**Kick-off: transfer switch for single-cord equipment**

Customers with two mains feeds in every rack still run switches, modems and small servers that have one power cord. When a feed fails, these go down. We need a rack automatic transfer switch that takes both feeds and keeps one common output alive. Plan for 4,000 units a year.

**Electrical**
- 230 V, 10 A in total, continuous.
- Two IEC 60320 C14 inlets and twelve C13 outlets. The building's 16 A breakers protect the feeds.
- Transfer within 20 ms, which the connected power supplies ride through.
- The feeds must never be joined. The pins of an unplugged inlet must stay dead even if one switching part has failed closed.
- Earth resistance from the inlets to touchable metal: under 0.1 ohm.
- Own loss under 15 W at full load. No fan; the room reaches 40 °C.

**Rack**
- One 1U space of a 19 inch rack (44.45 mm pitch), with units directly above and below that it must not rest on.
- It hangs from the rear posts only: 450 mm opening, M6 holes 465.1 mm apart across and 31.75 mm apart in height, 482.6 mm over the flanges.
- At most 360 mm front to back, everything included, and at most 4.5 kg.
- All fourteen mains cords must be held. A 50 N tug on one must leave no permanent bend.
- One person exchanges the unit with a screwdriver.

**Operation**
- Staff choose the preferred feed and read the load in amperes at the unit.
- One RJ45 network port and one six-position serial port. The network side must restart without interrupting the loads.

**Cost**
Factory cost under 160 euros. Processes and suppliers are open.

---

## What the brief really loads

The mains path carries up to 10 A through its contacts, wires and joints. Mechanically, the hard case is hanging from the rear posts: at 3.8 kg the unit weighs 37 N, and the middle of the case lies 182.5 mm ahead of the post face. That makes 6.8 N·m, or 3.4 N·m per side. Cords add about 20 N close to the posts, plus the 50 N tug.

## Choices that set the layout

| Question | Chosen | Alternative and why it loses |
|---|---|---|
| Switching | Relays | Thyristors drop about 1.2 V in each pole: 2 × 1.2 × 10 = 24 W, over the 15 W limit |
| Outlets | One row, standing on end, 24 mm apart | Lying flat, twelve 30 mm openings and 72.5 mm of inlets need 432.5 mm, more than the inside width |
| Network board | On edge beside the power board | Lengthwise ahead of it, it pushes the power board back 86 mm: about 405 mm overall, over 360 |
| Case sheet | 1.21 mm steel | 2 mm adds about 1.6 kg over 0.26 m² and breaks the mass limit |
| Joining outlets | Nine bus strips | Separate leads mean wiring 36 tags one by one, which works against the cost aim |

The case is 432 × 236 × 43.7 mm. The cord tray brings the depth to 319.5 mm, measured from the jacks, which stand 1.5 mm proud of the front.

## Keeping two feeds apart

Line and neutral of each feed each pass two normally open relays in series. With 2.3 mm per contact, 4.6 mm of air separates an unplugged inlet from the live feed, and one welded contact still leaves a gap. One latch holds the outer relays and another the inner ones. A feed connects only while both latches agree, so no state of the latches selects both feeds.

The time budget is 4 ms to confirm a fault, 10 ms to pull in, 1 ms of bounce and 3 ms of stagger: 18 ms. The 10 ms needs coils rated for 12 V to be started on 24 V, and has to be measured.

The power board is 288 × 120 mm, with the mains in a band along it. Eight standoffs hold it 6.8 mm above the floor, over an insulating film.

## Getting 10 A to twelve sockets

Each strip joins one pole of four outlets. Its 6 × 0.8 mm section is 4.8 mm². At the hole in its tab 3.7 mm² remain, so 10 A gives 2.7 A/mm². Lanced loops slip over the outlet tags and are soldered. Neighbouring poles keep 4.5 mm of air. Wires of 2.5 mm² carry 4 A/mm².

## A box that opens at the back

The floor, front and sides are one folded pan. A rear wall folded with it would save screws, but the strips would then be soldered down inside a 43.7 mm deep box. A separate rear panel takes its sockets and strips on the bench and then slides in.

Powder coat insulates, so screws alone are a doubtful earth. The rear panel and cover each get an earth stud and wire; five more studs stand in the floor. Galvanised sheet keeps zinc on the masked earth points. The ears and tray are earthed by their screws, so the seats and threads of these are masked too. Without zinc the bare seats would rust: the tray is galvanised sheet, and the ears are plated after punching, which cuts their countersinks down to bare steel.

The rear panel's earth wire loops beneath an inlet. Run straight from stud to stud it would bend at under 7 mm radius; the loop keeps it near 10. A sleeve guards it where it crosses the panel's lip.

There are no vents. At 9 W over 0.26 m² and about 8 W/m²K, the case runs about 4 K above free air, and hotter when boxed in.

## Hanging from the rear posts

Each ear's 3.4 N·m becomes 107 N at rack screws 31.75 mm apart. With a 15.3 mm lever on half the flange, 2.5 mm steel sees about 72 MPa against a yield of 235. Stiffness decides: the same bending lowers the front end by about 0.4 mm, and twist in the ears' legs adds to it. Two coated units at 1U pitch have 0.55 mm between them. With a 2 mm ear, bending alone would take about 0.8 mm.

Ears and case together are 437 mm wide and pass the 450 mm opening. Each side also has four M4 nuts near the front and a row of five at mid height.

## Fourteen cords on one shelf

A tray behind the sockets has fourteen lanced bridges for releasable cable ties, which come with the unit. Hems stiffen both long edges, and sloping gussets carry it to the rear panel. The 410 mm wide opening ahead of the shelf saves about 0.15 kg. The tray is also the handle for drawing the unit out.

## Front controls

Two buttons choose the feed and the reading. Their caps press onto the switches and cannot fall out through the wall. Restart sits behind a 3 mm hole, reached only by a pin, and acts on the network processor alone.

## Pieces at 4,000 a year

The large sheets are punched on a turret, since press tools of that size would weigh on the cost. Small pieces needed in larger numbers get dies.

| Piece | Material | Process and what it asks |
|---|---|---|
| Pan, rear panel | Galvanised steel 1.21 mm | Turret, brake, powder; corner reliefs, tapped collars, masked earths and threads |
| Cover | Galvanised steel 1.21 mm | Turret, powder; shallow countersinks |
| Ears | S235, 2.5 mm | Progressive die, one bend, zinc, powder; masked screw seats, one shape for both sides |
| Cord tray | Galvanised HX260LAD, 1.52 mm | Turret, brake, powder; long bridges, round reliefs, masked screw seats |
| Card bracket | DC01, 1.21 mm | Turret, one bend, zinc |
| Bus strips | Brass 0.8 mm, tinned | Progressive die; rounded corners |
| Key caps | PC-ABS V0 | Moulding; 1° draft, even walls |
| Overlay, insulator | PC 0.25 mm, PC V0 0.5 mm | Steel-rule die |
| Label, sticker | PET 0.1 mm | Steel-rule die |
| Boards | FR4 1.6 mm | Etched, placed, soldered |

Sockets, relays, switches, jacks, displays, terminals and fasteners are bought.

## Assembly from the front backwards

1. Press nuts, standoffs and studs into the sheet parts.
2. Fit the display board with its caps, then the network board on its bracket.
3. Lay the insulator and screw down the power board.
4. Snap the sockets into the rear panel, solder the strips, and screw the panel into the pan.
5. Fit earth lugs and harness, then tie and clip the wires.
6. Connect and close the cover; add films; test.
7. Screw on tray and ears; measure the earth.

## Check against the brief

The model that follows still lacks thicker ears. Its release waits for them, for the tray's forming trial, for the heat of the holding resistors' pads to be measured, and for the buyer's answers on repeated transfers and on reach, which decide whether the coil supply must change and the controls and data ports must move first.

| Target | Verdict |
|---|---|
| 230 V, 10 A continuous | To be tested; strips 2.7 and wires 4 A/mm² |
| 2 inlets, 12 outlets, 2 data ports | Met |
| Transfer in 20 ms | To be tested; budget 18 ms. Missed if a second transfer is needed within 0.3 s |
| Feeds never joined, unplugged pins dead | To be tested; two contacts in each pole, 4.6 mm of air |
| Earth under 0.1 ohm | To be tested; ears and tray rely on their screws, whose seats and threads are masked from the coat; measure with both fitted |
| Loss under 15 W, no fan, 40 °C | To be tested; estimate 9 W, no fan |
| Rack interface | Met: 482.6 mm, holes 465.1 × 31.75 mm |
| Clear of the unit below | Missed: flange bending takes 0.4 mm, and M6 screws let the unit drop 0.3 mm in its 6.6 mm slots, together 0.7 mm where there is 0.55. The ears must be thicker, by a sum that adds their twist; leg and inner bend radius together have 9 mm between case and post; this adds mass |
| Depth 360 mm | Met: 319.5 mm |
| Mass 4.5 kg | To be weighed; estimate 3.8 kg |
| Cords held, 50 N tug | Holding met: fourteen bridges; tug to be tested |
| Exchange with a screwdriver | Not shown: four rack screws, and the cord ties supplied open by hand, since others must be cut; but the data leads come off at the far end, which staff may not reach |
| Feed choice, load reading | Missed unless staff can reach into the rack, where the two buttons and two digits face; their working is to be tested. Question to the buyer: can staff reach them there? If not, they must move to a small wired panel above the cords, since sockets fill the rear wall; its place must be tried with every plug in |
| Network restart | To be tested; separate switch |
| Cost 160 euros | Not costed; served by bus strips, turret work and one ear shape |

Weak spots, all still open:
- The tray has a modest reserve: 60 N at its middle gives an estimated 195 MPa at its ends and bends it 2.9 mm. DC01 is sure of only about 140, so the tray is made of HX260LAD, with a guaranteed 260. Its hems and bridges need a forming trial in that steel.
- The relays' holding resistors could bring their pads to 115 °C in a 40 °C room, against 130 for the board, and tight stacking eats into that. So each is split into two, on wider copper, to spread the heat. The pads have still to be measured between two warm units.
- The coil capacitors need 0.3 s before the next pull-in, so a feed that fails sooner after a transfer drops the loads for longer than 20 ms. Question to the buyer: must the unit cover this? If so, the coils need a second set of charged capacitors.
- The data ports face away from the ears, so those leads come off first, from the other side. If staff cannot reach them there, the ports must move along with the controls.

design.py (build123d, millimetres) builds the pieces and their assembly, and ends with product, the parts list, where each made piece names the folder of its shop programs. Its other words: bodies: what moves as one, the first standing still; joins: how the copies of a body hold; joints: a tree, each at 0 in the pose drawn; cables: drawn only; order: each copy with the way it comes from, and how far; show: about six seconds of the product at work; stands: false if it is held, hung or bolted down; mounted: what a wall, door or bench holds; in_place: wound, tied or threaded where it sits; yearly: how many are made in a year; spec: the ratings, loads, sizes and flows of such a product; tools: tool points with their payload. Part 1 of 2:

FILE: design.py
"""Rack automatic transfer switch, 1U, 230 V, 10 A: two C14 inlets, twelve C13 outlets, rear ears and cord tray."""
from math import radians, tan

from build123d import *


# Case: x from its middle, y from its front face, z from its underside
W, D, H = 432, 236, 43.7
T, R = 1.21, 1
BEND = R + T
MID, WALL_H = H / 2, H - T
LIP, GAP = 12, 0.2  # flanges under the cover; open seam at the corners
RELIEF = 2.8  # each bend ends so far from a corner
SIDE_LIP = (75, D - LIP - 1)  # before it the brake's punch passes, behind it lies the rear panel
LIP_NOTCH = 2  # beyond a notch at each end of its lip, the side wall ends square
COVER_INSET = 0.5
SCREW_IN = 6
CORNER_X, MIDDLE_X = 204, 25.5
FRONT_SCREWS = [(x, SCREW_IN) for x in (-CORNER_X, -MIDDLE_X, CORNER_X)]
SIDE_SCREWS = [(s * (W / 2 - SCREW_IN), D / 2) for s in (-1, 1)]
REAR_SCREWS = [(-x, D - y) for x, y in FRONT_SCREWS]
COVER_SCREWS = FRONT_SCREWS + SIDE_SCREWS + REAR_SCREWS
COLLAR_H = 1.1  # collars tapped M3, with the sheet as long as a nut
SINK = {3: (5.5, 3.7), 4: (9, 5.3)}  # countersink and hole: M3 undercut head, M4 ISO 10642
CASE_SCREW_L, UNDERCUT_H = 5, 1.1
EAR_ROWS = (MID - 10, MID + 10)
FRONT_EAR_HOLES = [(y, z) for y in (15, 35) for z in EAR_ROWS]
REAR_EAR_HOLES = [(D - y, z) for y, z in FRONT_EAR_HOLES]
ROW_Y, ROW_PITCH = 67.5, 35.5
SIDE_HOLES = FRONT_EAR_HOLES + REAR_EAR_HOLES + [(ROW_Y + i * ROW_PITCH, MID) for i in range(5)]

# Front face, (x, z)
FILM = 0.25
OVERLAY_X, OVERLAY_Z, OVERLAY_R, WINDOW_R = (-88, 214.5), (2, 40.5), 3, 1
LAMP_HOLE, LEAD_PITCH = 4, 2.54
KEY_HOLE, PREFERENCE, DATA_KEY = 12, (21.5, 11.5), (138.5, 25)
KEYS = [PREFERENCE, DATA_KEY]
KEY_D, KEY_FACE, KEY_DISH, KEY_OUT = KEY_HOLE - 0.7, 10, 0.2, 0.8
KEY_WALL, KEY_FLANGE_GAP, KEY_BOSS, KEY_GRIP = 1.2, 0.5, 6.6, 0.05
RESET_HOLE, RESET = 3, (100, 9.5)
DIGITS, WINDOW = (117.5, 24.5), (21.5, 17)
INPUT_X, PREFERENCE_LAMP = -67, 13
LAMPS = [(INPUT_X, 21), (INPUT_X, 11), (-33, 16), *[(PREFERENCE[0] + s * PREFERENCE_LAMP, PREFERENCE[1]) for s in (-1, 1)]]
LOAD_LAMP = (DIGITS[0], 37)
CARD_X, JACK_OUT = 151.3, 1.5  # top face of the network board; the jacks stand proud of the wall
RJ45_Z, RJ45_W, RJ45_H, RJ45_L = 30.4, 16.2, 13.5, 25.4
RJ12_Z, RJ12_W, RJ12_H, RJ12_L, RJ12_CHIN = 11, 13.6, 14, 18, 2.4
RJ45_AT, RJ12_AT, RJ45_LIGHTS = (-JACK_OUT, RJ45_Z), (-JACK_OUT, RJ12_Z), [(s * 5.6, 11.8) for s in (-1, 1)]
PLAY_X, PLAY_Z, JACK_FLOOR, JACK_DEPTH = 1, 1, 10.6, 8.7
FRONT_HOLES = [(*at, LAMP_HOLE) for at in LAMPS + [LOAD_LAMP]] + [(*at, KEY_HOLE) for at in KEYS] + [(*RESET, RESET_HOLE)]
FRONT_WINDOWS = [(*DIGITS, *WINDOW), (CARD_X + RJ45_H / 2, RJ45_Z, RJ45_H + PLAY_X, RJ45_W + PLAY_Z),
                 (CARD_X + (RJ12_H - RJ12_CHIN) / 2, RJ12_Z, RJ12_H + RJ12_CHIN + PLAY_X, RJ12_W + PLAY_Z)]
LABEL_AT, LABEL, LABEL_T = (-15, 129), (218, 42), 0.1

# Rear face
OUTLET_PITCH, BLOCK_PITCH = 24, 101.5
OUTLET_X = [(i - 1.5) * OUTLET_PITCH for i in range(4)]
OUTLETS = [Pos(x, 0) * Rot(0, 0, 90) for x in OUTLET_X]
BLOCK_X = [(0.5 - i) * BLOCK_PITCH for i in range(3)]
BLOCK_FACE, BLOCK_OUT, OUTLET_L = (98, 34.6), 2, 18
INLET_X, INLET_FACE, INLET_OUT, INLET_RECESS, INLET_PIN = (181.5, 140), (31, 23), 3, 17, (2, 4)
BLOCK_CUT, BLOCK_DEPTH, OUTLET_ROOT, INLET_CUT, INLET_DEPTH = (96.4, 32.4), 22, 2, (27.5, 20), 16
SNAP_PLAY, SNAP_PANEL, SNAP_BARB = 0.4, 1.5, 0.8  # the catches take the sheet with its coat
POLES = {"L": (-7, -2), "N": (7, -2), "E": (0, 2)}  # IEC 60320 C14 from outside: 14 apart, earth 4 off; a C13 is its mirror image
EARTH_X, TRAY_SCREW_X = 109.5, 206
STICKER_X, STICKER, STICKER_R = 118.4, (12, 35), 2
END_TAB, END_SCREW_Y, PANEL_PLAY = 10.5, 230, 0.25
FLOOR_SCREWS = [(x, D - SCREW_IN) for x in (-150, 0, 150)]

# Bus strips and 6.3 mm push-on terminals
TAB_W, TAB_T, TAB_L, TAB_HOLE = 6.3, 0.8, 8, 1.65
STRIP_L, STRIP_W, STRIP_R, TAG_W = 86, 6, 0.8, 4
LOOP_L, LOOP_W, LOOP_H = 9.5, 2, 2 * TAB_T + 0.1  # each outlet's tag goes through a lanced loop
STRIP_TAB_X = (STRIP_L - TAB_W) / 2
STRIP_HALF = [(STRIP_L / 2 - TAB_W, -STRIP_W), (STRIP_L / 2 - TAB_W, -STRIP_W - STRIP_R - TAB_L), (STRIP_L / 2, -STRIP_W - STRIP_R - TAB_L), (STRIP_L / 2, 0)]
STRIP_OUTLINE = STRIP_HALF + [(-x, y) for x, y in STRIP_HALF[::-1]]
STRIP_HOLES = [(s * STRIP_TAB_X, -STRIP_W - STRIP_R - TAB_L / 2) for s in (-1, 1)]
RECEPTACLE_L, CABLE_BEND, RIBBON_Z, WIRE_D = 20, 8, 37, 3.5
TIE_W, TIE_T, TIE_HEAD, TIE_Y = 2.5, 1, (5, 4.7, 3.6), {"A": 145, "B": 145, "O": 159}  # line and neutral are tied near their terminals
CLIP_W, CLIP_T, CLIP_HOLE, CLIP_REACH, CLIP_WASHER_T = 10, 1.2, 4.4, 11.5, 0.8
LANE_Y, CLIP_X = 166, {"A": [105], "B": [-75, 20], "O": [-160]}  # the pairs run along the floor in P-clips
CLIP_STUDS = [(x, LANE_Y + CLIP_REACH) for xs in CLIP_X.values() for x in xs]

# Ears, EIA-310 19 inch 1U, and cord tray
EAR_T, EAR_R, EAR_CORNER = 2.5, 2.5, 2  # the long ears carry the unit alone
EAR_FROM, EAR_TO = 161, 303
RACK_W, RACK_HOLES, RACK_ROWS, RACK_SLOT = 482.6, 465.1, 31.75, (10, 6.6)
EAR_SPARE = 276  # a plain hole in the free leg
TRAY_W, TRAY_FROM, TRAY_TO, TRAY_OPEN = 431, 270, 318, 410
GUSSET_FROM, GUSSET_TO, GUSSET_H, GUSSET_END, TRAY_FLANGE = 246, 292, 38, 8, 14
TRAY_T, TRAY_R, TRAY_RELIEF = 1.52, 1, 3.2  # 16 gauge
HEM, HEM_R = 6, 0.8
CORNER_D, CORNER_AT = 10, (TRAY_OPEN / 2 - 5, TRAY_FROM - 1.5)  # round reliefs at the ends of the front hem
BRIDGES, BRIDGE_PITCH, BRIDGE_Y, BRIDGE_W, BRIDGE_H = 14, 30.5, (TRAY_FROM + TRAY_TO) / 2, 7, 5.2
BRIDGE_L = 29
BRIDGE_X = [(i - (BRIDGES - 1) / 2) * BRIDGE_PITCH for i in range(BRIDGES)]
TRAY_SCREWS = [(s * TRAY_SCREW_X, z) for s in (-1, 1) for z in EAR_ROWS]
TRAY_HOLE, CLINCH_D, REAR_NUTS = 5, 5.4, TRAY_SCREWS + [(EARTH_X, MID)]

# Boards and what carries them
PCB_T, PCB_HOLE, POST_D, POST_L, CARD_POST_L = 1.6, 3.2, 4.2, 8, 6
POWER_AT, POWER_SIZE, BAND_Y = (-23, 96), (288, 120), 10  # the mains lies in a band along the board
POWER_POSTS = [(x, y) for x in (-138, -46, 46, 138) for y in (-54, 54)]
FLOOR_POSTS = [(POWER_AT[0] + x, POWER_AT[1] + y) for x, y in POWER_POSTS]
PORT_X, POLE_AT, TERMINAL_MOUTH = {"A": 90, "B": -90, "O": 0}, {"L": (-6.35, 12), "N": (6.35, -10)}, (0, 7.8, 4.5)  # feeds A and B, output
TERMINALS = {pole + port: (x + u, BAND_Y + v) for port, x in PORT_X.items() for pole, (u, v) in POLE_AT.items()}
CT_AT, CT_PINS, CT_AXIS = (TERMINALS["LO"][0], 48), [(-5.9, 0), (5.9, 0)], 11
SUPPLY_X, FUSE_Y, FUSE_PEG = 115, 11, 2.7
POWER_HEADERS, HEADER_H = [(14, -53), (30, -41)], 9
INSULATOR, INSULATOR_T, INSULATOR_R, INSULATOR_HOLE = [size + 6 for size in POWER_SIZE], 0.5, 3, 5.2
DISPLAY_X, DISPLAY_Z, DISPLAY_HEADER = (-82, 146), (3, 40), (-10, 28)
FRONT_POSTS = [(-76, 28), (PREFERENCE[0], 28), (RESET[0], DIGITS[1]), (DATA_KEY[0], 11)]
CARD_Y, CARD_Z, CARD_HEADER = (2, 122), (2.5, 40.5), (108, 21.5)
CARD_POSTS = [(y, z) for y in (30, 117) for z in (8.5, 35)]
BRACKET_X, BRACKET_Y, BRACKET_H, BRACKET_FOOT = CARD_X - PCB_T - CARD_POST_L, (23, 124), 41, 16
BRACKET_SCREWS = [(BRACKET_X - 10, y) for y in (35, 112)]
EARTH_STUDS = [(x, 148) for x in (181.5, 155, 130, 196)] + [(196, 60)]  # inlet A, inlet B, outlets, rear panel, cover
PANEL_STUD, COVER_STUD, STUD_D, STUD_L = (TRAY_SCREW_X, MID), (80, 142), 4, 10  # behind the tray's flange, under the label
WASHER_T, LUG_T, LUG_L, LUG_TUBE, SPRING_T = 0.5, 1.6, 14, 4.2, 0.9
SWITCH_H, SWITCH_TRAVEL, DIGITS_H, LAMP_H = 5, 0.25, 7, 5.3
SWITCH_PINS = [(s * 3.25, t * 2.25) for s in (-1, 1) for t in (-1, 1)]
KEY_SWITCH_H, KEY_STEM, KEY_TRAVEL = 7.3, 3.8, 0.3
KEY_PINS = [(s * 2.5, t * 6.25) for s in (-1, 1) for t in (-1, 1)]
LAMP_PINS = [(s * LEAD_PITCH / 2, 0) for s in (-1, 1)]
DIGIT_PINS = [((i - 3.5) * LEAD_PITCH, s * 6.35) for i in range(8) for s in (-1, 1)]
RJ45_SHIELD = [(13.85, s * 7.9) for s in (-1, 1)]
RJ45_PEGS, RJ12_PEGS, PEG_HOLE = [(10.8, s * 5.715) for s in (-1, 1)], [(8, s * 5.08) for s in (-1, 1)], 3.25

UP = (Align.CENTER, Align.CENTER, Align.MIN)
DOWN = (Align.CENTER, Align.CENTER, Align.MAX)
REAR = Plane((0, D, MID), x_dir=(-1, 0, 0), z_dir=(0, 1, 0))
POWER = Plane.XY.shift_origin((*POWER_AT, 0)).offset(POST_L)
DISPLAY = Plane.XZ.offset(-POST_L - PCB_T)
CARD = Plane.YZ.offset(CARD_X - PCB_T)


def facing(at, way):
    """A place whose z axis points the given way."""
    return Plane(at, z_dir=way).location


def span(xs, ys, r=0, mode=Mode.ADD):
    """A sketched rectangle between two x and two y values."""
    with Locations((sum(xs) / 2, sum(ys) / 2)):
        size = abs(xs[1] - xs[0]), abs(ys[1] - ys[0])
        RectangleRounded(*size, r, mode=mode) if r else Rectangle(*size, mode=mode)


def collar(d):
    """A tapped collar on the inside of a sheet whose outer face is z = 0."""
    Cylinder((d + T) / 2, T + COLLAR_H, align=DOWN)
    Cylinder(d / 2, T + COLLAR_H, align=DOWN, mode=Mode.SUBTRACT)


def countersink(d, t=T):
    CounterSinkHole(SINK[d][1] / 2, SINK[d][0] / 2, depth=t, counter_sink_angle=90)


def bridge(length, width, h, t):
    """A strap along x, lanced h up from a sheet whose underside is z = 0."""
    foot, top, knee = length / 2, length / 2 - h, t / 2 * tan(radians(45 / 2))
    with BuildPart() as strap:
        with BuildSketch(Plane.XZ):
            Polygon((0, h), (top - knee, h), (foot - knee, 0), (foot + knee, 0), (foot + knee, t), (top + knee, h + t), (0, h + t), align=None)
            mirror(about=Plane.YZ)
        extrude(amount=width / 2, both=True)
    Box(length, width, t, align=UP, mode=Mode.SUBTRACT)
    add(strap.part)


def front_cutouts(r=0):
    for x, z, d in FRONT_HOLES:
        with Locations((x, z)):
            Circle(d / 2)
    for x, z, w, h in FRONT_WINDOWS:
        span((x - w / 2, x + w / 2), (z - h / 2, z + h / 2), r)


def make_pan():
    """Floor, front and side walls, with a lip on each wall for the cover."""
    with BuildPart() as pan:
        with BuildSketch(Plane.XZ.offset(-RELIEF)):
            span((-W / 2, W / 2), (0, WALL_H), BEND)
            offset(amount=-T, mode=Mode.SUBTRACT)
        extrude(amount=RELIEF - D)
        with BuildSketch(Plane.YZ):
            span((0, D), (0, WALL_H), BEND)
            offset(amount=-T, mode=Mode.SUBTRACT)
            span((0, RELIEF), (0, WALL_H), mode=Mode.INTERSECT)
        extrude(amount=W / 2 - RELIEF, both=True)
        with BuildSketch(Plane.XY.offset(RELIEF)):  # the walls run on to close the corners
            span((-W / 2, W / 2), (0, T))
            for s in (-1, 1):
                span((s * (W / 2 - T), s * W / 2), (T + GAP, RELIEF))
        extrude(amount=WALL_H - 2 * RELIEF)
        with BuildSketch(Plane.XY.offset(WALL_H)):
            span((-W / 2, W / 2), (0, D))
            span((RELIEF - W / 2, W / 2 - RELIEF), (0, LIP), mode=Mode.SUBTRACT)
            for s in (-1, 1):
                span((s * (W / 2 - LIP), s * W / 2), SIDE_LIP, mode=Mode.SUBTRACT)
        extrude(amount=-RELIEF, mode=Mode.SUBTRACT)
        with BuildSketch(Plane.XY.offset(WALL_H - RELIEF)):
            for s in (-1, 1):
                for ys in ((T + GAP, SIDE_LIP[0] - LIP_NOTCH), (SIDE_LIP[1] + LIP_NOTCH, D)):
                    span((s * (W / 2 - T), s * W / 2), ys)
        extrude(amount=RELIEF - GAP)
        with BuildSketch(Plane.XZ):
            front_cutouts()
            with Locations(*FRONT_POSTS):
                Circle(POST_D / 2)
        extrude(amount=-T, mode=Mode.SUBTRACT)
        with Locations(*FLOOR_POSTS):
            Hole(POST_D / 2, T)
        with Locations(*EARTH_STUDS, *CLIP_STUDS):
            Hole(STUD_D / 2, T)
        with Locations(*[(x, y, WALL_H) for x, y in FRONT_SCREWS + SIDE_SCREWS]):
            collar(3)
        with Locations(*SIDE_NUTS):
            Hole(CLINCH_D / 2, T)
        with Locations(*UNDER_SCREWS, *END_SCREWS):
            countersink(3)
    return pan.part


def make_rear_panel():
    """A channel with a tab at each end; it stands on the floor between the side walls."""
    half = W / 2 - T - PANEL_PLAY
    with BuildPart() as panel:
        with BuildSketch(Plane.YZ):
            span((0, D), (T, WALL_H), BEND)
            offset(amount=-T, mode=Mode.SUBTRACT)
            span((D - LIP, D), (0, WALL_H), mode=Mode.INTERSECT)
        extrude(amount=half - RELIEF, both=True)
        with BuildSketch(Plane.XY.offset(T + RELIEF)):
            span((-half, half), (0, D), BEND)
            offset(amount=-T, mode=Mode.SUBTRACT)
            span((-half, half), (D - END_TAB, D), mode=Mode.INTERSECT)
        extrude(amount=WALL_H - T - 2 * RELIEF)
        with BuildSketch(Plane.XZ.offset(-D)):
            with Locations(*[(x, MID) for x in BLOCK_X]):
                Rectangle(*BLOCK_CUT)
            with Locations(*[(x, MID) for x in INLET_X]):
                Rectangle(*INLET_CUT)
            with Locations(*REAR_NUTS):
                Circle(CLINCH_D / 2)
            with Locations(PANEL_STUD):
                Circle(STUD_D / 2)
        extrude(amount=T, mode=Mode.SUBTRACT)
        with Locations(*[(x, y, WALL_H) for x, y in REAR_SCREWS], *[facing((x, y, T), (0, 0, -1)) for x, y in FLOOR_SCREWS],
                       *[place * Pos(0, 0, -T - PANEL_PLAY) for place in END_SCREWS]):
            collar(3)
    return panel.part


def make_cover():
    with BuildPart() as cover:
        with BuildSketch():
            span((COVER_INSET - W / 2, W / 2 - COVER_INSET), (COVER_INSET, D - COVER_INSET))
        extrude(amount=T)
        with Locations(*[(x, y, T) for x, y in COVER_SCREWS]):
            countersink(3)
        with Locations(COVER_STUD):
            Hole(STUD_D / 2, T)
    return cover.part


def make_ear():
    """The right ear about its middle height; turned over, it is the left one."""
    with BuildPart() as ear:
        with BuildSketch():
            with BuildLine():
                FilletPolyline((EAR_T / 2, EAR_FROM), (EAR_T / 2, EAR_TO - EAR_T / 2), ((RACK_W - W) / 2, EAR_TO - EAR_T / 2), radius=EAR_R + EAR_T / 2)
            trace(line_width=EAR_T)
        extrude(amount=H / 2, both=True)
        fillet(ear.edges().filter_by(Axis.X).group_by(Axis.Y)[0] + ear.edges().filter_by(Axis.Y).group_by(Axis.X)[-1], EAR_CORNER)
        with BuildSketch(Plane.XZ.offset(-EAR_TO)):
            with Locations(*[((RACK_HOLES - W) / 2, s * RACK_ROWS / 2) for s in (-1, 1)]):
                SlotOverall(*RACK_SLOT)
        extrude(amount=EAR_T, mode=Mode.SUBTRACT)
        with Locations(*[facing((EAR_T, y, z - MID), (1, 0, 0)) for y, z in REAR_EAR_HOLES]):
            countersink(4, EAR_T)
        with Locations(facing((EAR_T, EAR_SPARE, 0), (1, 0, 0))):
            Hole(SINK[4][1] / 2, EAR_T)
    return ear.part


def make_cord_tray():
    """A shelf with tie bridges, hemmed along both edges, on two gussets whose flanges lie on the rear panel."""
    t, half, start = TRAY_T, TRAY_W / 2, D + TRAY_RELIEF
    front, rear = TRAY_FROM + HEM_R + t, TRAY_TO - HEM_R - t
    with BuildPart() as tray:
        with BuildSketch(Plane.XZ.offset(-start)):
            with BuildLine():
                FilletPolyline((t / 2 - half, GUSSET_H), (t / 2 - half, t / 2), (half - t / 2, t / 2), (half - t / 2, GUSSET_H), radius=TRAY_R + t / 2)
            trace(line_width=t)
        extrude(amount=start - GUSSET_TO)
        with BuildSketch(Plane.YZ):
            Polygon((GUSSET_FROM, GUSSET_H), (GUSSET_TO, GUSSET_END), (GUSSET_TO, GUSSET_H), align=None)
        extrude(amount=half, both=True, mode=Mode.SUBTRACT)
        with BuildSketch(Plane.XY.offset(TRAY_RELIEF)):
            with BuildLine():
                FilletPolyline((half - t / 2, start), (half - t / 2, D + t / 2), (half - TRAY_FLANGE, D + t / 2), radius=TRAY_R + t / 2)
            trace(line_width=t)
            mirror(about=Plane.YZ)
        extrude(amount=GUSSET_H - TRAY_RELIEF)
        with BuildSketch():
            span((TRAY_RELIEF - half, half - TRAY_RELIEF), (GUSSET_TO, rear))
        extrude(amount=t)
        with BuildSketch():
            span((0, TRAY_OPEN / 2), (D, CORNER_AT[1]))
            span((0, CORNER_AT[0] - CORNER_D / 2), (D, front))
            with Locations(CORNER_AT):
                Circle(CORNER_D / 2)
            mirror(about=Plane.YZ)
        extrude(amount=t, mode=Mode.SUBTRACT)
        for y, way, reach in ((front, -1, CORNER_AT[0] - CORNER_D / 2), (rear, 1, half - TRAY_RELIEF)):
            with BuildSketch(Plane.YZ):
                with BuildLine():
                    turn = JernArc((y, t / 2), (way, 0), HEM_R + t / 2, way * 180)
                    Line(turn @ 1, turn @ 1 - (way * HEM, 0))
                trace(line_width=t)
            extrude(amount=reach, both=True)
        with Locations(*[Pos(x, BRIDGE_Y) * Rot(0, 0, 90) for x in BRIDGE_X]):
            bridge(BRIDGE_L, BRIDGE_W, BRIDGE_H, t)
        with Locations(*[facing((x, D, z), (0, -1, 0)) for x, z in TRAY_SCREWS]):
            Hole(TRAY_HOLE / 2, t)
    return tray.part


def make_card_bracket():
    # an angle that holds the network board on edge
    with BuildPart() as bracket:
        with BuildSketch(Plane.XZ.offset(-BRACKET_Y[0])):
            with BuildLine():
                FilletPolyline((BRACKET_X - BRACKET_FOOT, 1.5 * T), (BRACKET_X + T / 2, 1.5 * T), (BRACKET_X + T / 2, BRACKET_H), radius=R + T / 2)
            trace(line_width=T)
        extrude(amount=BRACKET_Y[0] - BRACKET_Y[1])
        with Locations(*[facing((BRACKET_X, y, z), (-1, 0, 0)) for y, z in CARD_POSTS]):
            Hole(POST_D / 2, T)
        with Locations(*[facing((x, y, T), (0, 0, -1)) for x, y in BRACKET_SCREWS]):
            collar(3)
    return bracket.part

def make_overlay():
    # adhesive film on the front wall; its clear windows are cut out
    with BuildPart() as overlay:
        with BuildSketch():
            span(OVERLAY_X, OVERLAY_Z, OVERLAY_R)
        extrude(amount=FILM)
        with BuildSketch():
            front_cutouts(WINDOW_R)
        extrude(amount=FILM, mode=Mode.SUBTRACT)
    return overlay.part


def make_label():
    with BuildPart() as label:
        Box(*LABEL, LABEL_T, align=UP)
    return label.part


def make_sticker():
    with BuildPart() as sticker:
        with BuildSketch():
            RectangleRounded(*STICKER, STICKER_R)
        extrude(amount=LABEL_T)
    return sticker.part


def make_insulator():
    # film between the power board's leads and the floor
    with BuildPart() as insulator:
        with BuildSketch():
            RectangleRounded(*INSULATOR, INSULATOR_R)
            with Locations(*POWER_POSTS):
                Circle(INSULATOR_HOLE / 2, mode=Mode.SUBTRACT)
        extrude(amount=INSULATOR_T)
    return insulator.part

def make_key_cap():
    """z = 0 is the inside of the wall. The cap is pressed onto the square head of its switch, which carries and returns it; the flange keeps it captive."""
    r, w, boss, draft = KEY_D / 2, KEY_WALL, KEY_BOSS / 2, tan(radians(1))
    top, roof, rim = T + FILM + KEY_OUT, T + KEY_SWITCH_H - POST_L, -KEY_FLANGE_GAP - KEY_WALL
    lean = (roof - rim) * draft
    hollows = [(boss + lean, roof), (r - w - lean, roof)]
    with BuildPart() as cap:
        with BuildSketch(Plane.XZ) as section:
            Polygon((0, rim), (boss, rim), *hollows, (r - w, rim), (r + w, rim), (r + w - w * draft, rim + w), (r, rim + w),
                    (r - (top - rim - w) * draft, top), (KEY_FACE / 2, top), (KEY_FACE / 2 - KEY_DISH, top - KEY_DISH), (0, top - KEY_DISH), align=None)
            fillet([section.vertices().sort_by_distance((*at, 0))[0] for at in hollows + [(r, rim + w)]], w / 4)
        revolve(axis=Axis.Z)
        with Locations((0, 0, roof)):
            Box(KEY_STEM - KEY_GRIP, KEY_STEM - KEY_GRIP, roof - rim, align=DOWN, mode=Mode.SUBTRACT)
    return cap.part


def make_bus_strip():
    # joins one pole of four outlets, with a push-on tab at each end
    with BuildPart() as strip:
        with BuildSketch() as comb:
            Polygon(*STRIP_OUTLINE, align=None)
            fillet(comb.vertices(), STRIP_R)
            with Locations(*STRIP_HOLES):
                Circle(TAB_HOLE / 2, mode=Mode.SUBTRACT)
        extrude(amount=TAB_T)
        with Locations(*[Pos(x, -STRIP_W / 2, TAB_T) * Rot(180, 0, 0) for x in OUTLET_X]):
            bridge(LOOP_L, LOOP_W, LOOP_H, TAB_T)
    return strip.part


def bare_board(xs, ys, holes):
    with BuildPart() as board:
        with BuildSketch():
            span(xs, ys)
            for d, places in holes:
                with Locations(*places):
                    Circle(d / 2, mode=Mode.SUBTRACT)
        extrude(amount=PCB_T)
    return board.part


def pins(places, pattern):
    return [(x + u, y + v) for x, y in places for u, v in pattern]


def make_power_board():
    # relays, two 24 V supplies, sensing and the controller
    fuses = [(s * SUPPLY_X, BAND_Y + FUSE_Y) for s in (-1, 1)]
    return bare_board(*[(-size / 2, size / 2) for size in POWER_SIZE], [(PCB_HOLE, POWER_POSTS), (FUSE_PEG, fuses), (1.2, pins([CT_AT], CT_PINS))])


def make_display_board():
    return bare_board(DISPLAY_X, DISPLAY_Z, [(PCB_HOLE, FRONT_POSTS), (0.9, pins(LAMPS + [LOAD_LAMP], LAMP_PINS)),
                                             (1.1, pins([RESET], SWITCH_PINS)), (1.3, pins(KEYS, KEY_PINS)), (1, pins([DIGITS], DIGIT_PINS))])


def make_network_board():
    return bare_board(CARD_Y, CARD_Z, [(PCB_HOLE, CARD_POSTS), (PEG_HOLE, pins([RJ45_AT], RJ45_PEGS) + pins([RJ12_AT], RJ12_PEGS)),
                                       (1.6, pins([RJ45_AT], RJ45_SHIELD))])


# Bought parts

def iec_outline(w, h, bevel, r):
    """The face of an IEC 60320 C13 or C14, earth toward +y."""
    with BuildSketch() as outline:
        Polygon((-w / 2, -h / 2), (w / 2, -h / 2), (w / 2, h / 2 - bevel), (w / 2 - bevel, h / 2), (bevel - w / 2, h / 2), (-w / 2, h / 2 - bevel), align=None)
        fillet(outline.vertices(), r)
    return outline.sketch


def barb(edge):
    # a sprung catch, drawn solid
    return (edge - 0.5, -SNAP_PANEL), (edge - 0.5, -SNAP_PANEL - 7), (edge + SNAP_BARB, -SNAP_PANEL)


def make_inlet():
    """IEC 60320 C14, snap-in; z = 0 is the panel's outside."""
    with BuildPart() as inlet:
        with BuildSketch():
            RectangleRounded(*INLET_FACE, 1.5)
        extrude(amount=INLET_OUT)
        Box(INLET_CUT[0] - SNAP_PLAY, INLET_CUT[1] - SNAP_PLAY, INLET_DEPTH, align=DOWN)
        with BuildSketch(Plane.XZ):
            Polygon(*barb(INLET_CUT[0] / 2), align=None)
            mirror(about=Plane.YZ)
        extrude(amount=4, both=True)
        with BuildSketch(Plane.XY.offset(INLET_OUT)):
            add(iec_outline(24.25, 16.3, 4.5, 1.5))
        extrude(amount=-INLET_RECESS, mode=Mode.SUBTRACT)
        with Locations(*POLES.values()):
            Box(*INLET_PIN, INLET_DEPTH, align=DOWN, mode=Mode.SUBTRACT)
    return inlet.part


def make_inlet_pin(length):
    """z = 0 is the inlet's back, where the pin becomes a push-on tab."""
    with BuildPart() as pin:
        Box(*INLET_PIN, INLET_DEPTH + INLET_OUT - INLET_RECESS + length, align=UP)
        chamfer(pin.edges().filter_by(Axis.Y).group_by(Axis.Z)[-1], 0.6)
        Box(TAB_T, TAB_W, TAB_L, align=DOWN)
    return pin.part


def make_outlet_block():
    """The snap-in frame of four IEC 60320 sheet F outlets, with their solder tags; z = 0 is the panel's outside."""
    # frame and bosses are one moulding with brass contacts; the bosses are drawn apart and the tags as part of the frame
    with BuildPart() as block:
        with BuildSketch():
            RectangleRounded(*BLOCK_FACE, 1)
        extrude(amount=BLOCK_OUT)
        Box(BLOCK_CUT[0] - SNAP_PLAY, BLOCK_CUT[1] - SNAP_PLAY, BLOCK_DEPTH, align=DOWN)
        with BuildSketch(*[Plane.YZ.offset(x) for x in OUTLET_X]):
            Polygon(*barb(BLOCK_CUT[1] / 2), align=None)
            mirror(about=Plane.YZ)
        extrude(amount=4, both=True)
        with BuildSketch(Plane.XY.offset(BLOCK_OUT)), Locations(*OUTLETS):
            add(iec_outline(30, 22, 7, 3))
        extrude(amount=-OUTLET_L, mode=Mode.SUBTRACT)
        with Locations((0, 0, BLOCK_OUT)), Locations(*OUTLETS):
            add(make_outlet(), mode=Mode.SUBTRACT)
        with Locations(*OUTLETS), Locations(*[(*at, -BLOCK_DEPTH) for at in POLES.values()]):
            Box(TAB_T, TAG_W, STRIP_W, align=DOWN)
    return block.part


def make_outlet():
    """The IEC 60320 C13 boss that holds the contacts; z = 0 is its face."""
    with BuildPart() as outlet:
        with BuildSketch():
            add(iec_outline(23, 15.8, 5, 2.5))
        extrude(amount=-OUTLET_L - OUTLET_ROOT)
        with Locations((0, 0, -OUTLET_L - OUTLET_ROOT)):  # where it grows out of the frame's floor
            Box(26, 18, OUTLET_ROOT, align=DOWN)
        with Locations(*POLES.values()):
            Box(2.4, 5, OUTLET_L - 1, align=DOWN, mode=Mode.SUBTRACT)
    return outlet.part


def make_receptacle():
    """Insulated 6.3 mm push-on receptacle; the tab enters at z = 0."""
    # brass clip and nylon sleeve are drawn as one
    with BuildPart() as receptacle:
        with BuildSketch():
            RectangleRounded(9, 4, 1)
        extrude(amount=11)
        Cylinder(2, RECEPTACLE_L, align=UP)
        Box(TAB_W, TAB_T, TAB_L, align=UP, mode=Mode.SUBTRACT)
    return receptacle.part


def make_ring_lug():
    with BuildPart() as lug:
        with BuildSketch():
            Circle(4)
            span((0, 8), (-2, 2))
            Circle(2.15, mode=Mode.SUBTRACT)
        extrude(amount=LUG_T)
        with Locations(facing((7, 0, LUG_TUBE / 2), (1, 0, 0))):
            Cylinder(LUG_TUBE / 2, LUG_L - 7, align=UP)
    return lug.part


def make_tie():
    """Cable tie closed round a pair of wires that run along y, its tail cut flush."""
    r, (length, width, height) = WIRE_D, TIE_HEAD
    with BuildPart() as tie:
        with Locations((-r - TIE_T / 2, 0, -r - height / 2)):
            Box(length, width, height)
            fillet(tie.edges().filter_by(Axis.Z), length / 5)
            fillet(tie.faces().sort_by(Axis.Z)[0].edges(), TIE_T / 3)
            Box(2 * TIE_T, TIE_W + 0.6, height, mode=Mode.SUBTRACT)
            Box(TIE_T, TIE_W, height)
        with BuildSketch(Plane.XZ):
            for size, mode in ((r + TIE_T, Mode.ADD), (r, Mode.SUBTRACT)):
                Circle(size, mode=mode)
                span((-size, 0), (-size, 0), mode=mode)
        extrude(amount=TIE_W / 2, both=True)
    return tie.part


def make_clip():
    """Nylon P-clip closed round a pair of wires that run along y; z = 0 is the floor."""
    # its two legs are drawn as one
    with BuildPart() as clip:
        with BuildSketch(Plane.XZ):
            span((0, CLIP_REACH + CLIP_W / 2), (0, 2 * CLIP_T))
            with Locations((0, WIRE_D + CLIP_T)):
                Circle(WIRE_D + CLIP_T)
                Circle(WIRE_D, mode=Mode.SUBTRACT)
        extrude(amount=CLIP_W / 2, both=True)
        fillet(clip.edges().filter_by(Axis.Z).group_by(Axis.X)[-1], 0.4 * CLIP_W)
        with Locations((CLIP_REACH, 0)):
            Hole(CLIP_HOLE / 2, 2 * CLIP_T)
    return clip.part


def make_ring(outer, bore, height):
    # standoffs without their heads, lock washers without teeth or split
    with BuildPart() as ring:
        Cylinder(outer / 2, height, align=UP)
        Hole(bore / 2)
    return ring.part


def make_stud():
    with BuildPart() as stud:
        Cylinder(STUD_D / 2, STUD_L, align=UP)
        chamfer(stud.edges().sort_by(Axis.Z)[-1], 0.45)
    return stud.part


def make_clinch_nut():
    with BuildPart() as nut:
        Cylinder(3.95, 2, align=UP)
        Cylinder(CLINCH_D / 2, 0.9, align=DOWN)
        Hole(2)
    return nut.part


def make_nut():
    with BuildPart() as nut:
        with BuildSketch():
            RegularPolygon(3.5, 6, major_radius=False)
            Circle(STUD_D / 2, mode=Mode.SUBTRACT)
        extrude(amount=3.2)
    return nut.part


def cross_recess(z, d):
    with Locations((0, 0, z)):
        Cone(0.1 * d, 0.3 * d, 0.5 * d, align=DOWN, mode=Mode.SUBTRACT)
        for turn in (0, 90):
            Wedge(0.3 * d, 0.5 * d, 0.2 * d, -0.35 * d, 0, 0.65 * d, 0.2 * d, rotation=(90, turn, 0), align=(Align.CENTER, Align.MAX, Align.CENTER), mode=Mode.SUBTRACT)


def make_case_screw():
    """Countersunk M3 x 5 with an undercut head, for thin sheet."""
    with BuildPart() as screw:
        Cone(SINK[3][0] / 2 - UNDERCUT_H, SINK[3][0] / 2, UNDERCUT_H, align=DOWN)
        Cylinder(1.5, CASE_SCREW_L, align=DOWN)
        cross_recess(0, 3)
    return screw.part


def make_ear_screw():
    """ISO 10642 M4 x 8."""
    with BuildPart() as screw:
        Cone(2, 4.48, 2.48, align=DOWN)
        Cylinder(2, 8, align=DOWN)
        with BuildSketch():
            RegularPolygon(1.25, 6, major_radius=False)
        extrude(amount=-1.5, mode=Mode.SUBTRACT)
    return screw.part


def make_pan_screw(d, length, head, height):
    with BuildPart() as screw:
        Cylinder(head / 2, height, align=UP)
        fillet(screw.edges().sort_by(Axis.Z)[-1], height / 2)
        Cylinder(d / 2, length, align=DOWN)
        cross_recess(height, d)
    return screw.part


def make_lamp():
    """3 mm flat-top LED, its face level with the overlay; z = 0 is the board's top."""
    flange = POST_L + FILM - LAMP_H
    with BuildPart() as lamp:
        with Locations((0, 0, flange)):
            Cylinder(1.9, 1, align=UP)
            Cylinder(1.5, LAMP_H, align=UP)
        with Locations(*LAMP_PINS):
            Box(0.5, 0.5, 2 * flange)
    return lamp.part


def make_digits():
    """Two seven-segment digits, 0.4 inch; z = 0 is the board's top."""
    # its flush segments are drawn as grooves
    with BuildPart() as digits:
        Box(20.2, 16, DIGITS_H, align=UP)
        with Locations(*DIGIT_PINS):
            Cylinder(0.25, 3.5, align=DOWN)
        with BuildSketch(Plane.XY.offset(DIGITS_H)):
            with GridLocations(10.16, 0, 2, 1):
                with Locations(*[(0.4 * i, 4.6 * i) for i in (-1, 0, 1)]):
                    SlotOverall(3.8, 1)
                with Locations(*[(2.4 * s + 0.2 * i, 2.3 * i) for s in (-1, 1) for i in (-1, 1)]):
                    SlotOverall(3.8, 1, rotation=85)
                with Locations((4, -4.6)):
                    Circle(0.5)
        extrude(amount=-0.8, mode=Mode.SUBTRACT)
    return digits.part


def make_switch_body(side, button, legs):
    with BuildPart() as body:
        Box(side, side, 3.5, align=UP)
        with Locations((0, 0, 3.5)):
            Hole(button / 2 + 0.1, 1.3)
        with Locations(*[(x, y, 1.3) for x, y in legs]):
            Box(0.6, 0.7, 4.8, align=DOWN)
    return body.part


def make_switch_button(d, height, stem=0):
    """Round, or with a square head for a cap."""
    with BuildPart() as button:
        with Locations((0, 0, 2.7)):
            Cylinder(d / 2, 1.6 if stem else height - 2.7, align=UP)
            if stem:
                Box(stem, stem, height - 2.7, align=UP)
    return button.part


def make_jack(width, height, length, plug, pegs, chin=0, lights=()):
    """Modular jack, IEC 60603-7, latch up; x runs in from its face, z = 0 is the board's top."""
    # its solder pins and shield are left out
    floor = height - JACK_FLOOR
    with BuildPart() as jack:
        Box(length, width, height, align=(Align.MIN, Align.CENTER, Align.MIN))
        if chin:
            Box(3, width, chin, align=(Align.MIN, Align.CENTER, Align.MAX))
        with Locations(*pegs):
            Cylinder(PEG_HOLE / 2 - 0.05, 3, align=DOWN)
        with BuildSketch(Plane.YZ):
            for w, h in ((plug, 6.8), (6.3, 8.4), (4.06, 10)):
                span((-w / 2, w / 2), (floor, floor + h))
        extrude(amount=JACK_DEPTH, mode=Mode.SUBTRACT)
        with BuildSketch(Plane.YZ.offset(2.4)):  # room behind the catch, for the latch and the plug's nose
            span((-3.15, 3.15), (floor + 4, floor + 10))
        extrude(amount=8.6, mode=Mode.SUBTRACT)
        for y, z in lights:
            with Locations((0, y, z)):
                add(make_jack_light(), mode=Mode.SUBTRACT)
    return jack.part


def make_jack_light():
    with BuildPart() as light:
        Box(2, 3.2, 1.8, align=(Align.MIN, Align.CENTER, Align.CENTER))
    return light.part


def make_jack_contacts(ways):
    """Spring wires 1.02 apart that rise from a bar at the jack's mouth; z = 0 is the floor of the opening."""
    with BuildPart() as contacts:
        with BuildSketch(*[Plane.XZ.offset((i - (ways - 1) / 2) * 1.02) for i in range(ways)]):
            Polygon((1, 0), (8, 2.2), (8, 2.6), (1, 0.4), align=None)
        extrude(amount=0.22, both=True)
        with Locations((1, 0)):
            Box(1, ways * 1.02, 0.2, align=UP)
    return contacts.part


def make_current_transformer():
    with BuildPart() as core:
        with BuildSketch(Plane.XZ):
            span((-9, 9), (0, CT_AXIS))
            with Locations((0, CT_AXIS)):
                Circle(9)
                Circle(2.5, mode=Mode.SUBTRACT)
        extrude(amount=5, both=True)
        with Locations(*CT_PINS):
            Cylinder(0.5, 3.5, align=DOWN)
    return core.part


# Where things go
UNDER_SCREWS = [facing((x, y, 0), (0, 0, -1)) for x, y in FLOOR_SCREWS + BRACKET_SCREWS]
END_SCREWS = [facing((s * W / 2, END_SCREW_Y, MID), (s, 0, 0)) for s in (-1, 1)]
SIDE_NUTS = [facing((s * (W / 2 - T), y, z), (-s, 0, 0)) for s in (-1, 1) for y, z in SIDE_HOLES]
EARTHS = [Pos(at) * Rot(0, 0, 90) for at in EARTH_STUDS]
EARTHS += [Plane.XZ.location * Pos(*PANEL_STUD, -D) * Rot(0, 0, -130), Pos(*COVER_STUD, H) * Rot(180, 0, 0)]
TIES = {port: Vector(POWER_AT[0] + x, TIE_Y[port], POST_L + PCB_T + CT_AXIS) for port, x in PORT_X.items()}
STRIPS = {(i, pole): Pos(x + v, D - BLOCK_DEPTH, MID - u + TAB_T / 2) for i, x in enumerate(BLOCK_X) for pole, (u, v) in POLES.items()}
# push-on tabs: (inlet or block, pole, end); block ends are +1 toward the inlets
TABS = {(feed, pole, 0): Plane((x - u, D - INLET_DEPTH, MID + v), x_dir=(0, 0, 1), z_dir=(0, -1, 0)).location
        for feed, x in zip("AB", INLET_X) for pole, (u, v) in POLES.items()}
TABS |= {(i, pole, s): place * Plane((s * STRIP_TAB_X, -STRIP_W - STRIP_R, TAB_T / 2), x_dir=(1, 0, 0), z_dir=(0, -1, 0)).location
         for (i, pole), place in STRIPS.items() for s in (1, -1) if (i, s) != ((2, -1) if pole == "E" else (0, 1))}


def on(board, at):
    """A place on the top face of a board."""
    return board.location * Pos(*at, PCB_T)


if __name__ == "__main__":
    ear, key_cap, strip, inlet, block = make_ear(), make_key_cap(), make_bus_strip(), make_inlet(), make_outlet_block()
    case_screw, ear_screw = make_case_screw(), make_ear_screw()
    board_screw, tray_screw = make_pan_screw(3, 6, 5.6, 2.4), make_pan_screw(4, 6, 8, 3.1)
    clinch_nut, post, card_post = make_clinch_nut(), make_ring(POST_D, 3, POST_L), make_ring(POST_D, 3, CARD_POST_L)
    stud, washer, lug, spring, nut = make_stud(), make_ring(8, 4.3, WASHER_T), make_ring_lug(), make_ring(7.6, 4.1, SPRING_T), make_nut()
    lamp, receptacle, clip, clip_washer = make_lamp(), make_receptacle(), make_clip(), make_ring(9, 4.3, CLIP_WASHER_T)
    key_switch, key_button = make_switch_body(12, 6.8, KEY_PINS), make_switch_button(6.8, KEY_SWITCH_H, KEY_STEM)
    outlet, pin, earth_pin, light, tie = make_outlet(), make_inlet_pin(12), make_inlet_pin(15), make_jack_light(), make_tie()
    assembly = Compound(children=[
        Location() * make_pan(),  # Pan-1
        Location() * make_rear_panel(),  # Rear panel-1
        Pos(0, 0, WALL_H) * make_cover(),  # Cover-1
        Pos(W / 2, 0, MID) * ear,  # Ear-1
        Pos(-W / 2, 0, MID) * Rot(0, 180, 0) * ear,  # Ear-2
        Location() * make_cord_tray(),  # Cord tray-1
        Location() * make_card_bracket(),  # Card bracket-1
        Plane.XZ.location * make_overlay(),  # Overlay-1
        Pos(*LABEL_AT, H) * make_label(),  # Label-1
        REAR.location * Pos(-STICKER_X, 0) * make_sticker(),  # Sticker-1
        Pos(*POWER_AT, T) * make_insulator(),  # Insulator-1
        *[Plane.XZ.location * Pos(*at, -T) * key_cap for at in KEYS],  # Key cap
        POWER.location * make_power_board(),  # Power board-1
        DISPLAY.location * make_display_board(),  # Display board-1
        CARD.location * make_network_board(),  # Network board-1
        on(POWER, CT_AT) * make_current_transformer(),  # Current transformer-1
        *[on(DISPLAY, at) * lamp for at in LAMPS],  # Source LED
        on(DISPLAY, LOAD_LAMP) * make_lamp(),  # Load LED-1
        on(DISPLAY, DIGITS) * make_digits(),  # LED display-1
        *[on(DISPLAY, at) * key_switch for at in KEYS],  # Key switch body
        *[on(DISPLAY, at) * key_button for at in KEYS],  # Key switch button
        on(DISPLAY, RESET) * make_switch_body(6, 3.5, SWITCH_PINS),  # Switch body-1
        on(DISPLAY, RESET) * make_switch_button(3.5, SWITCH_H),  # Switch button-1
        on(CARD, RJ45_AT) * make_jack(RJ45_W, RJ45_H, RJ45_L, 11.9, RJ45_PEGS, lights=RJ45_LIGHTS),  # Network jack-1
        *[on(CARD, RJ45_AT) * Pos(0, *at) * light for at in RJ45_LIGHTS],  # Link light
        on(CARD, RJ45_AT) * Pos(0, 0, RJ45_H - JACK_FLOOR) * make_jack_contacts(8),  # Network contacts-1
        on(CARD, RJ12_AT) * make_jack(RJ12_W, RJ12_H, RJ12_L, 9.9, RJ12_PEGS, chin=RJ12_CHIN),  # Serial jack-1
        on(CARD, RJ12_AT) * Pos(0, 0, RJ12_H - JACK_FLOOR) * make_jack_contacts(6),  # Serial contacts-1

        *[REAR.location * Pos(-x, 0) * inlet for x in INLET_X],  # Inlet
        *[REAR.location * Pos(-x, 0, -INLET_DEPTH) * Pos(POLES[pole]) * pin for x in INLET_X for pole in "LN"],  # Inlet pin
        *[REAR.location * Pos(-x, 0, -INLET_DEPTH) * Pos(POLES["E"]) * earth_pin for x in INLET_X],  # Inlet earth pin
        *[REAR.location * Pos(-x, 0) * block for x in BLOCK_X],  # Outlet block
        *[REAR.location * Pos(-x, 0, BLOCK_OUT) * place * outlet for x in BLOCK_X for place in OUTLETS],  # Outlet
        *[place * strip for place in STRIPS.values()],  # Bus strip
        *[place * receptacle for place in TABS.values()],  # Push-on terminal
        *[Pos(at) * Rot(0, 180, 0) * tie for at in TIES.values()],  # Cable tie
        *[Pos(at) * stud for at in CLIP_STUDS],  # Clip stud

        *[Pos(x, LANE_Y, T) * Rot(0, 0, 90) * clip for x, _ in CLIP_STUDS],  # Cable clip
        *[Pos(*at, T + 2 * CLIP_T) * clip_washer for at in CLIP_STUDS],  # Clip washer
        *[Pos(*at, T + 2 * CLIP_T + CLIP_WASHER_T) * nut for at in CLIP_STUDS],  # Clip nut
        *[place * stud for place in EARTHS],  # Earth stud
        *[place * Pos(0, 0, T) * washer for place in EARTHS],  # Toothed washer
        *[place * Pos(0, 0, T + WASHER_T) * lug for place in EARTHS],  # Earth lug
        *[place * Pos(0, 0, T + WASHER_T + LUG_T) * spring for place in EARTHS],  # Spring washer
        *[place * Pos(0, 0, T + WASHER_T + LUG_T + SPRING_T) * nut for place in EARTHS],  # Earth nut
        *[Pos(at) * post for at in FLOOR_POSTS],  # Standoff
        *[facing((x, 0, z), (0, 1, 0)) * post for x, z in FRONT_POSTS],  # Standoff
        *[facing((BRACKET_X, y, z), (1, 0, 0)) * card_post for y, z in CARD_POSTS],  # Card standoff
        *[facing((x, D - T, z), (0, -1, 0)) * clinch_nut for x, z in REAR_NUTS],  # Clinch nut
        *[place * clinch_nut for place in SIDE_NUTS],  # Side nut
        *[on(POWER, at) * board_screw for at in POWER_POSTS],  # Board screw
        *[facing((x, POST_L + PCB_T, z), (0, 1, 0)) * board_screw for x, z in FRONT_POSTS],  # Board screw
        *[on(CARD, at) * board_screw for at in CARD_POSTS],  # Board screw
        *[place * case_screw for place in UNDER_SCREWS + END_SCREWS],  # Case screw
        *[Pos(*at, H) * case_screw for at in COVER_SCREWS],  # Case screw
        *[facing((s * (W / 2 + EAR_T), y, z), (s, 0, 0)) * ear_screw for s in (1, -1) for y, z in REAR_EAR_HOLES],  # Ear screw
        *[facing((x, D + TRAY_T, z), (0, 1, 0)) * tray_screw for x, z in TRAY_SCREWS],  # Tray screw
    ])


def copies(piece, first, last=None):
    """copies("Pin", 3) are Pin-1 to Pin-3; copies("Pin", 2, 3) are Pin-2 and Pin-3."""
    return [f"{piece}-{i}" for i in (range(first, last + 1) if last else range(1, first + 1))]


def made(folder, material, finish, **more):
    return {"folder": folder, "material": material, "finish": finish, **more}


def bought(name, material, finish, grams, **more):
    return {"bought": name, "material": material, "finish": finish, "grams": grams, **more}


def cable(d, colour, *corners, share=2.2):
    """A cable along straight runs, with its corners rounded; a corner takes one share of a run at most."""
    corners, through = [Vector(c) for c in corners], []
    for a, b in zip(corners, corners[1:]):
        way = (b - a).normalized()
        ease = way * min(CABLE_BEND, (b - a).length / share)
        through += [["case", [round(v, 2) for v in at], list(way)] for at in (a if a is corners[0] else a + ease, b if b is corners[-1] else b - ease)]
    return {"d": d, "finish": f"{colour} plastic", "through": through}


def wire(pole, *corners, **more):
    """2.5 mm2 mains wire."""
    return cable(WIRE_D, {"L": "brown", "N": "blue", "E": "green"}[pole], *corners, **more)


def into_tab(*key):
    end = (TABS[key] * Pos(0, 0, RECEPTACLE_L)).position
    return end - (0, 10, 0), end


def pair(port, turn, run, socket, end=0):
    """Line and neutral from the board's terminals through their tie, then side by side along run, (x, z) in the lane; turn is +1 toward the inlets."""
    wires = []
    for pole, s in (("L", -1), ("N", 1)):
        mouth, tie, y = (on(POWER, TERMINALS[pole + port]) * Pos(TERMINAL_MOUTH)).position, TIES[port] + (s * WIRE_D / 2, 0, 0), LANE_Y - s * turn * WIRE_D / 2
        ahead, tab = into_tab(socket, pole, end)
        straight = [(CT.X, CT.Y + v, CT.Z) for v in (-8, 7)] if port == "O" else []  # the output line passes through the transformer
        lead = [mouth, mouth + (0, 4, 0), *[(mouth.X, v, z) for _, v, z in straight], tie - (0, 2, 0), (tie.X, y, tie.Z)]
        last_x, last_z = run[-1][0], run[-1][1] - s * WIRE_D  # the line crosses over the neutral to its tab
        wires.append(wire(pole, *lead, *[(x, y, z) for x, z in run[:-1]], (last_x, y, last_z), (ahead.X, y, last_z), ahead, tab))
    return wires


def clipped(port, turn, rise):
    """Down to the floor, through the pair's clips, and up to the height rise."""
    first, last, z = CLIP_X[port][0], CLIP_X[port][-1], T + CLIP_T + WIRE_D
    return [(first - turn * 15, z), (last + turn * 10, z), (last + turn * 25, rise)]


def out_of_lug(i, run=10):
    return [(EARTHS[i] * Pos(LUG_L + x, 0, T + WASHER_T + LUG_TUBE / 2)).position for x in (0, run)]


def out_of_header(i):
    top = on(POWER, POWER_HEADERS[i]).position + (0, 0, HEADER_H)
    return top, (top.X, top.Y, RIBBON_Z)


# The harness
CT, CARD_PLUG = on(POWER, CT_AT).position + (0, 0, CT_AXIS), on(CARD, CARD_HEADER).position + (HEADER_H, 0, 0)
CABLES = pair("A", 1, clipped("A", 1, 18), "A") + pair("B", 1, clipped("B", 1, 32), "B")
CABLES += pair("O", -1, [(TIES["B"].X - 5, CT.Z + 7), *clipped("O", -1, MID)], 2, -1)
CABLES += [wire(pole, *into_tab(i, pole, -1)[::-1], *into_tab(i + 1, pole, 1)) for i in (0, 1) for pole in POLES]
CABLES += [wire("E", *out_of_lug(i), *into_tab(*key)) for i, key in enumerate([("A", "E", 0), ("B", "E", 0), (0, "E", 1)])]
# the rear panel's earth loops under an inlet, its sleeve over the panel's lip left out; the cover's is long enough to lay the cover beside the case
CABLES += [wire("E", *out_of_lug(3, 22), (180, 212, 8), *out_of_lug(5, 8.2)[::-1], share=1.05),
           wire("E", *out_of_lug(4), (EARTH_STUDS[4][0], EARTH_STUDS[4][1] + 35, 36), (EARTH_STUDS[4][0], COVER_STUD[1], 36), *out_of_lug(6)[::-1])]
# ribbons between keyed headers, drawn round
CABLES += [cable(4, "grey", *out_of_header(0), *[(DISPLAY_HEADER[0], POST_L + PCB_T + HEADER_H + run, DISPLAY_HEADER[1]) for run in (12, 0)]),
           cable(4, "grey", *out_of_header(1), *[(BRACKET_X - 12, y, RIBBON_Z) for y in (out_of_header(1)[0].Y, BRACKET_Y[1] + 7)],
                 (CARD_PLUG.X + 12, BRACKET_Y[1] + 7, CARD_PLUG.Z), CARD_PLUG + (12, 0, 0), CARD_PLUG)]

STEEL, GALVANISED, BLACK = "steel DC01", "galvanised steel DX51D", "#35353a paint"
SWITCH, KEY_SWITCH = "tactile switch 6 x 6 x 5, through-hole, 1.6 N", "tactile switch 12 x 12 x 7.3, through-hole, square head, 2.6 N"
UPWARD, DOWNWARD, FRONT, BACK, LEFT, RIGHT = [0, 0, 1], [0, 0, -1], [0, -1, 0], [0, 1, 0], [-1, 0, 0], [1, 0, 0]
RJ45, RJ12 = "RJ45 jack 10/100 with magnetics and two green/orange lights", "RJ12 jack 6P6C, right angle, latch up"
C14, C13 = "IEC 60320 C14 inlet, 10 A, flange 31 x 23, snaps into 1.5 mm, 6.3 mm tabs", "IEC appliance outlet C13, four-way, 10 A, snap-in, 1.5 mm panel"
JACKS = ["Network jack-1", "Network contacts-1", "Serial jack-1", "Serial contacts-1"] + copies("Link light", 2)
SOCKETS = copies("Inlet", 2) + copies("Inlet pin", 4) + copies("Inlet earth pin", 2) + copies("Outlet block", 3) + copies("Outlet", 12)
KEY_NAMES, ON_STUD = ["preference", "data"], ["Toothed washer", "Earth lug", "Spring washer", "Earth nut"]
SOLDERED = copies("Source LED", 5) + ["Load LED-1", "LED display-1", "Switch body-1"] + copies("Key switch body", 2)
CARRIERS = [*copies("Inlet pin", 2), "Inlet earth pin-1", *copies("Inlet pin", 3, 4), "Inlet earth pin-2"]  # what each push-on terminal sits on
CARRIERS += [f"Bus strip-{list(STRIPS).index((i, pole)) + 1}" for i, pole, end in TABS if end]


def put(names, way, travel=20):
    return {"put": names, "from": way, "travel": travel}


product = {
    "name": "Rack automatic transfer switch, 1U, 230 V 10 A",
    "yearly": 4000,
    "pieces": {
        "Pan": made("pan", GALVANISED, BLACK),
        "Rear panel": made("rear_panel", GALVANISED, BLACK),
        "Cover": made("cover", GALVANISED, BLACK),
        "Ear": made("ear", "mild steel S235", BLACK),  # zinc plated under the coat
        "Cord tray": made("cord_tray", "galvanised steel HX260LAD", BLACK),
        "Card bracket": made("card_bracket", STEEL, "zinc steel"),
        "Overlay": made("overlay", "PC", "#4b4c51 plastic"),
        "Label": made("label", "PET", "#9a9a9e plastic"),
        "Sticker": made("sticker", "PET", "white plastic"),
        "Insulator": made("insulator", "PC V0", "white plastic"),
        "Key cap": made("key_cap", "PC-ABS V0", "#85878c plastic"),
        "Bus strip": made("bus_strip", "brass C260", "tin"),
        "Power board": made("power_board", "FR4", "green plastic"),
        "Display board": made("display_board", "FR4", "green plastic"),
        "Network board": made("network_board", "FR4", "green plastic"),
        "Current transformer": bought("current transformer 1000:1, linear to 16 A on 47 ohm, 5 mm hole, for boards", "PBT", "black plastic", 8),
        "Source LED": bought("LED 3 mm flat top, green, diffused, 10 mA", "epoxy", "#7d8580 plastic", 0.1),
        "Load LED": bought("LED 3 mm flat top, red and green, two leads, 10 mA", "epoxy", "#7d8580 plastic", 0.1),
        "LED display": bought("LED display, two seven-segment digits, 0.4 inch, common anode", "epoxy", "#c4c8cc plastic", 3),
        "Key switch body": bought(KEY_SWITCH, "pa6", "black plastic", 0.85),
        "Key switch button": bought(KEY_SWITCH, "pom", "grey plastic", 0.124),
        "Switch body": bought(SWITCH, "pa6", "black plastic", 0.25),
        "Switch button": bought(SWITCH, "pom", "black plastic", 0.034),
        "Network jack": bought(RJ45, "PBT", "#2a2a2c plastic", 6),
        "Network contacts": bought(RJ45, "phosphor bronze", "gold", 0.1),
        "Link light": bought(RJ45, "PC", "white plastic", 0.02),
        "Serial jack": bought(RJ12, "PBT", "#2a2a2c plastic", 3),
        "Serial contacts": bought(RJ12, "phosphor bronze", "gold", 0.07),
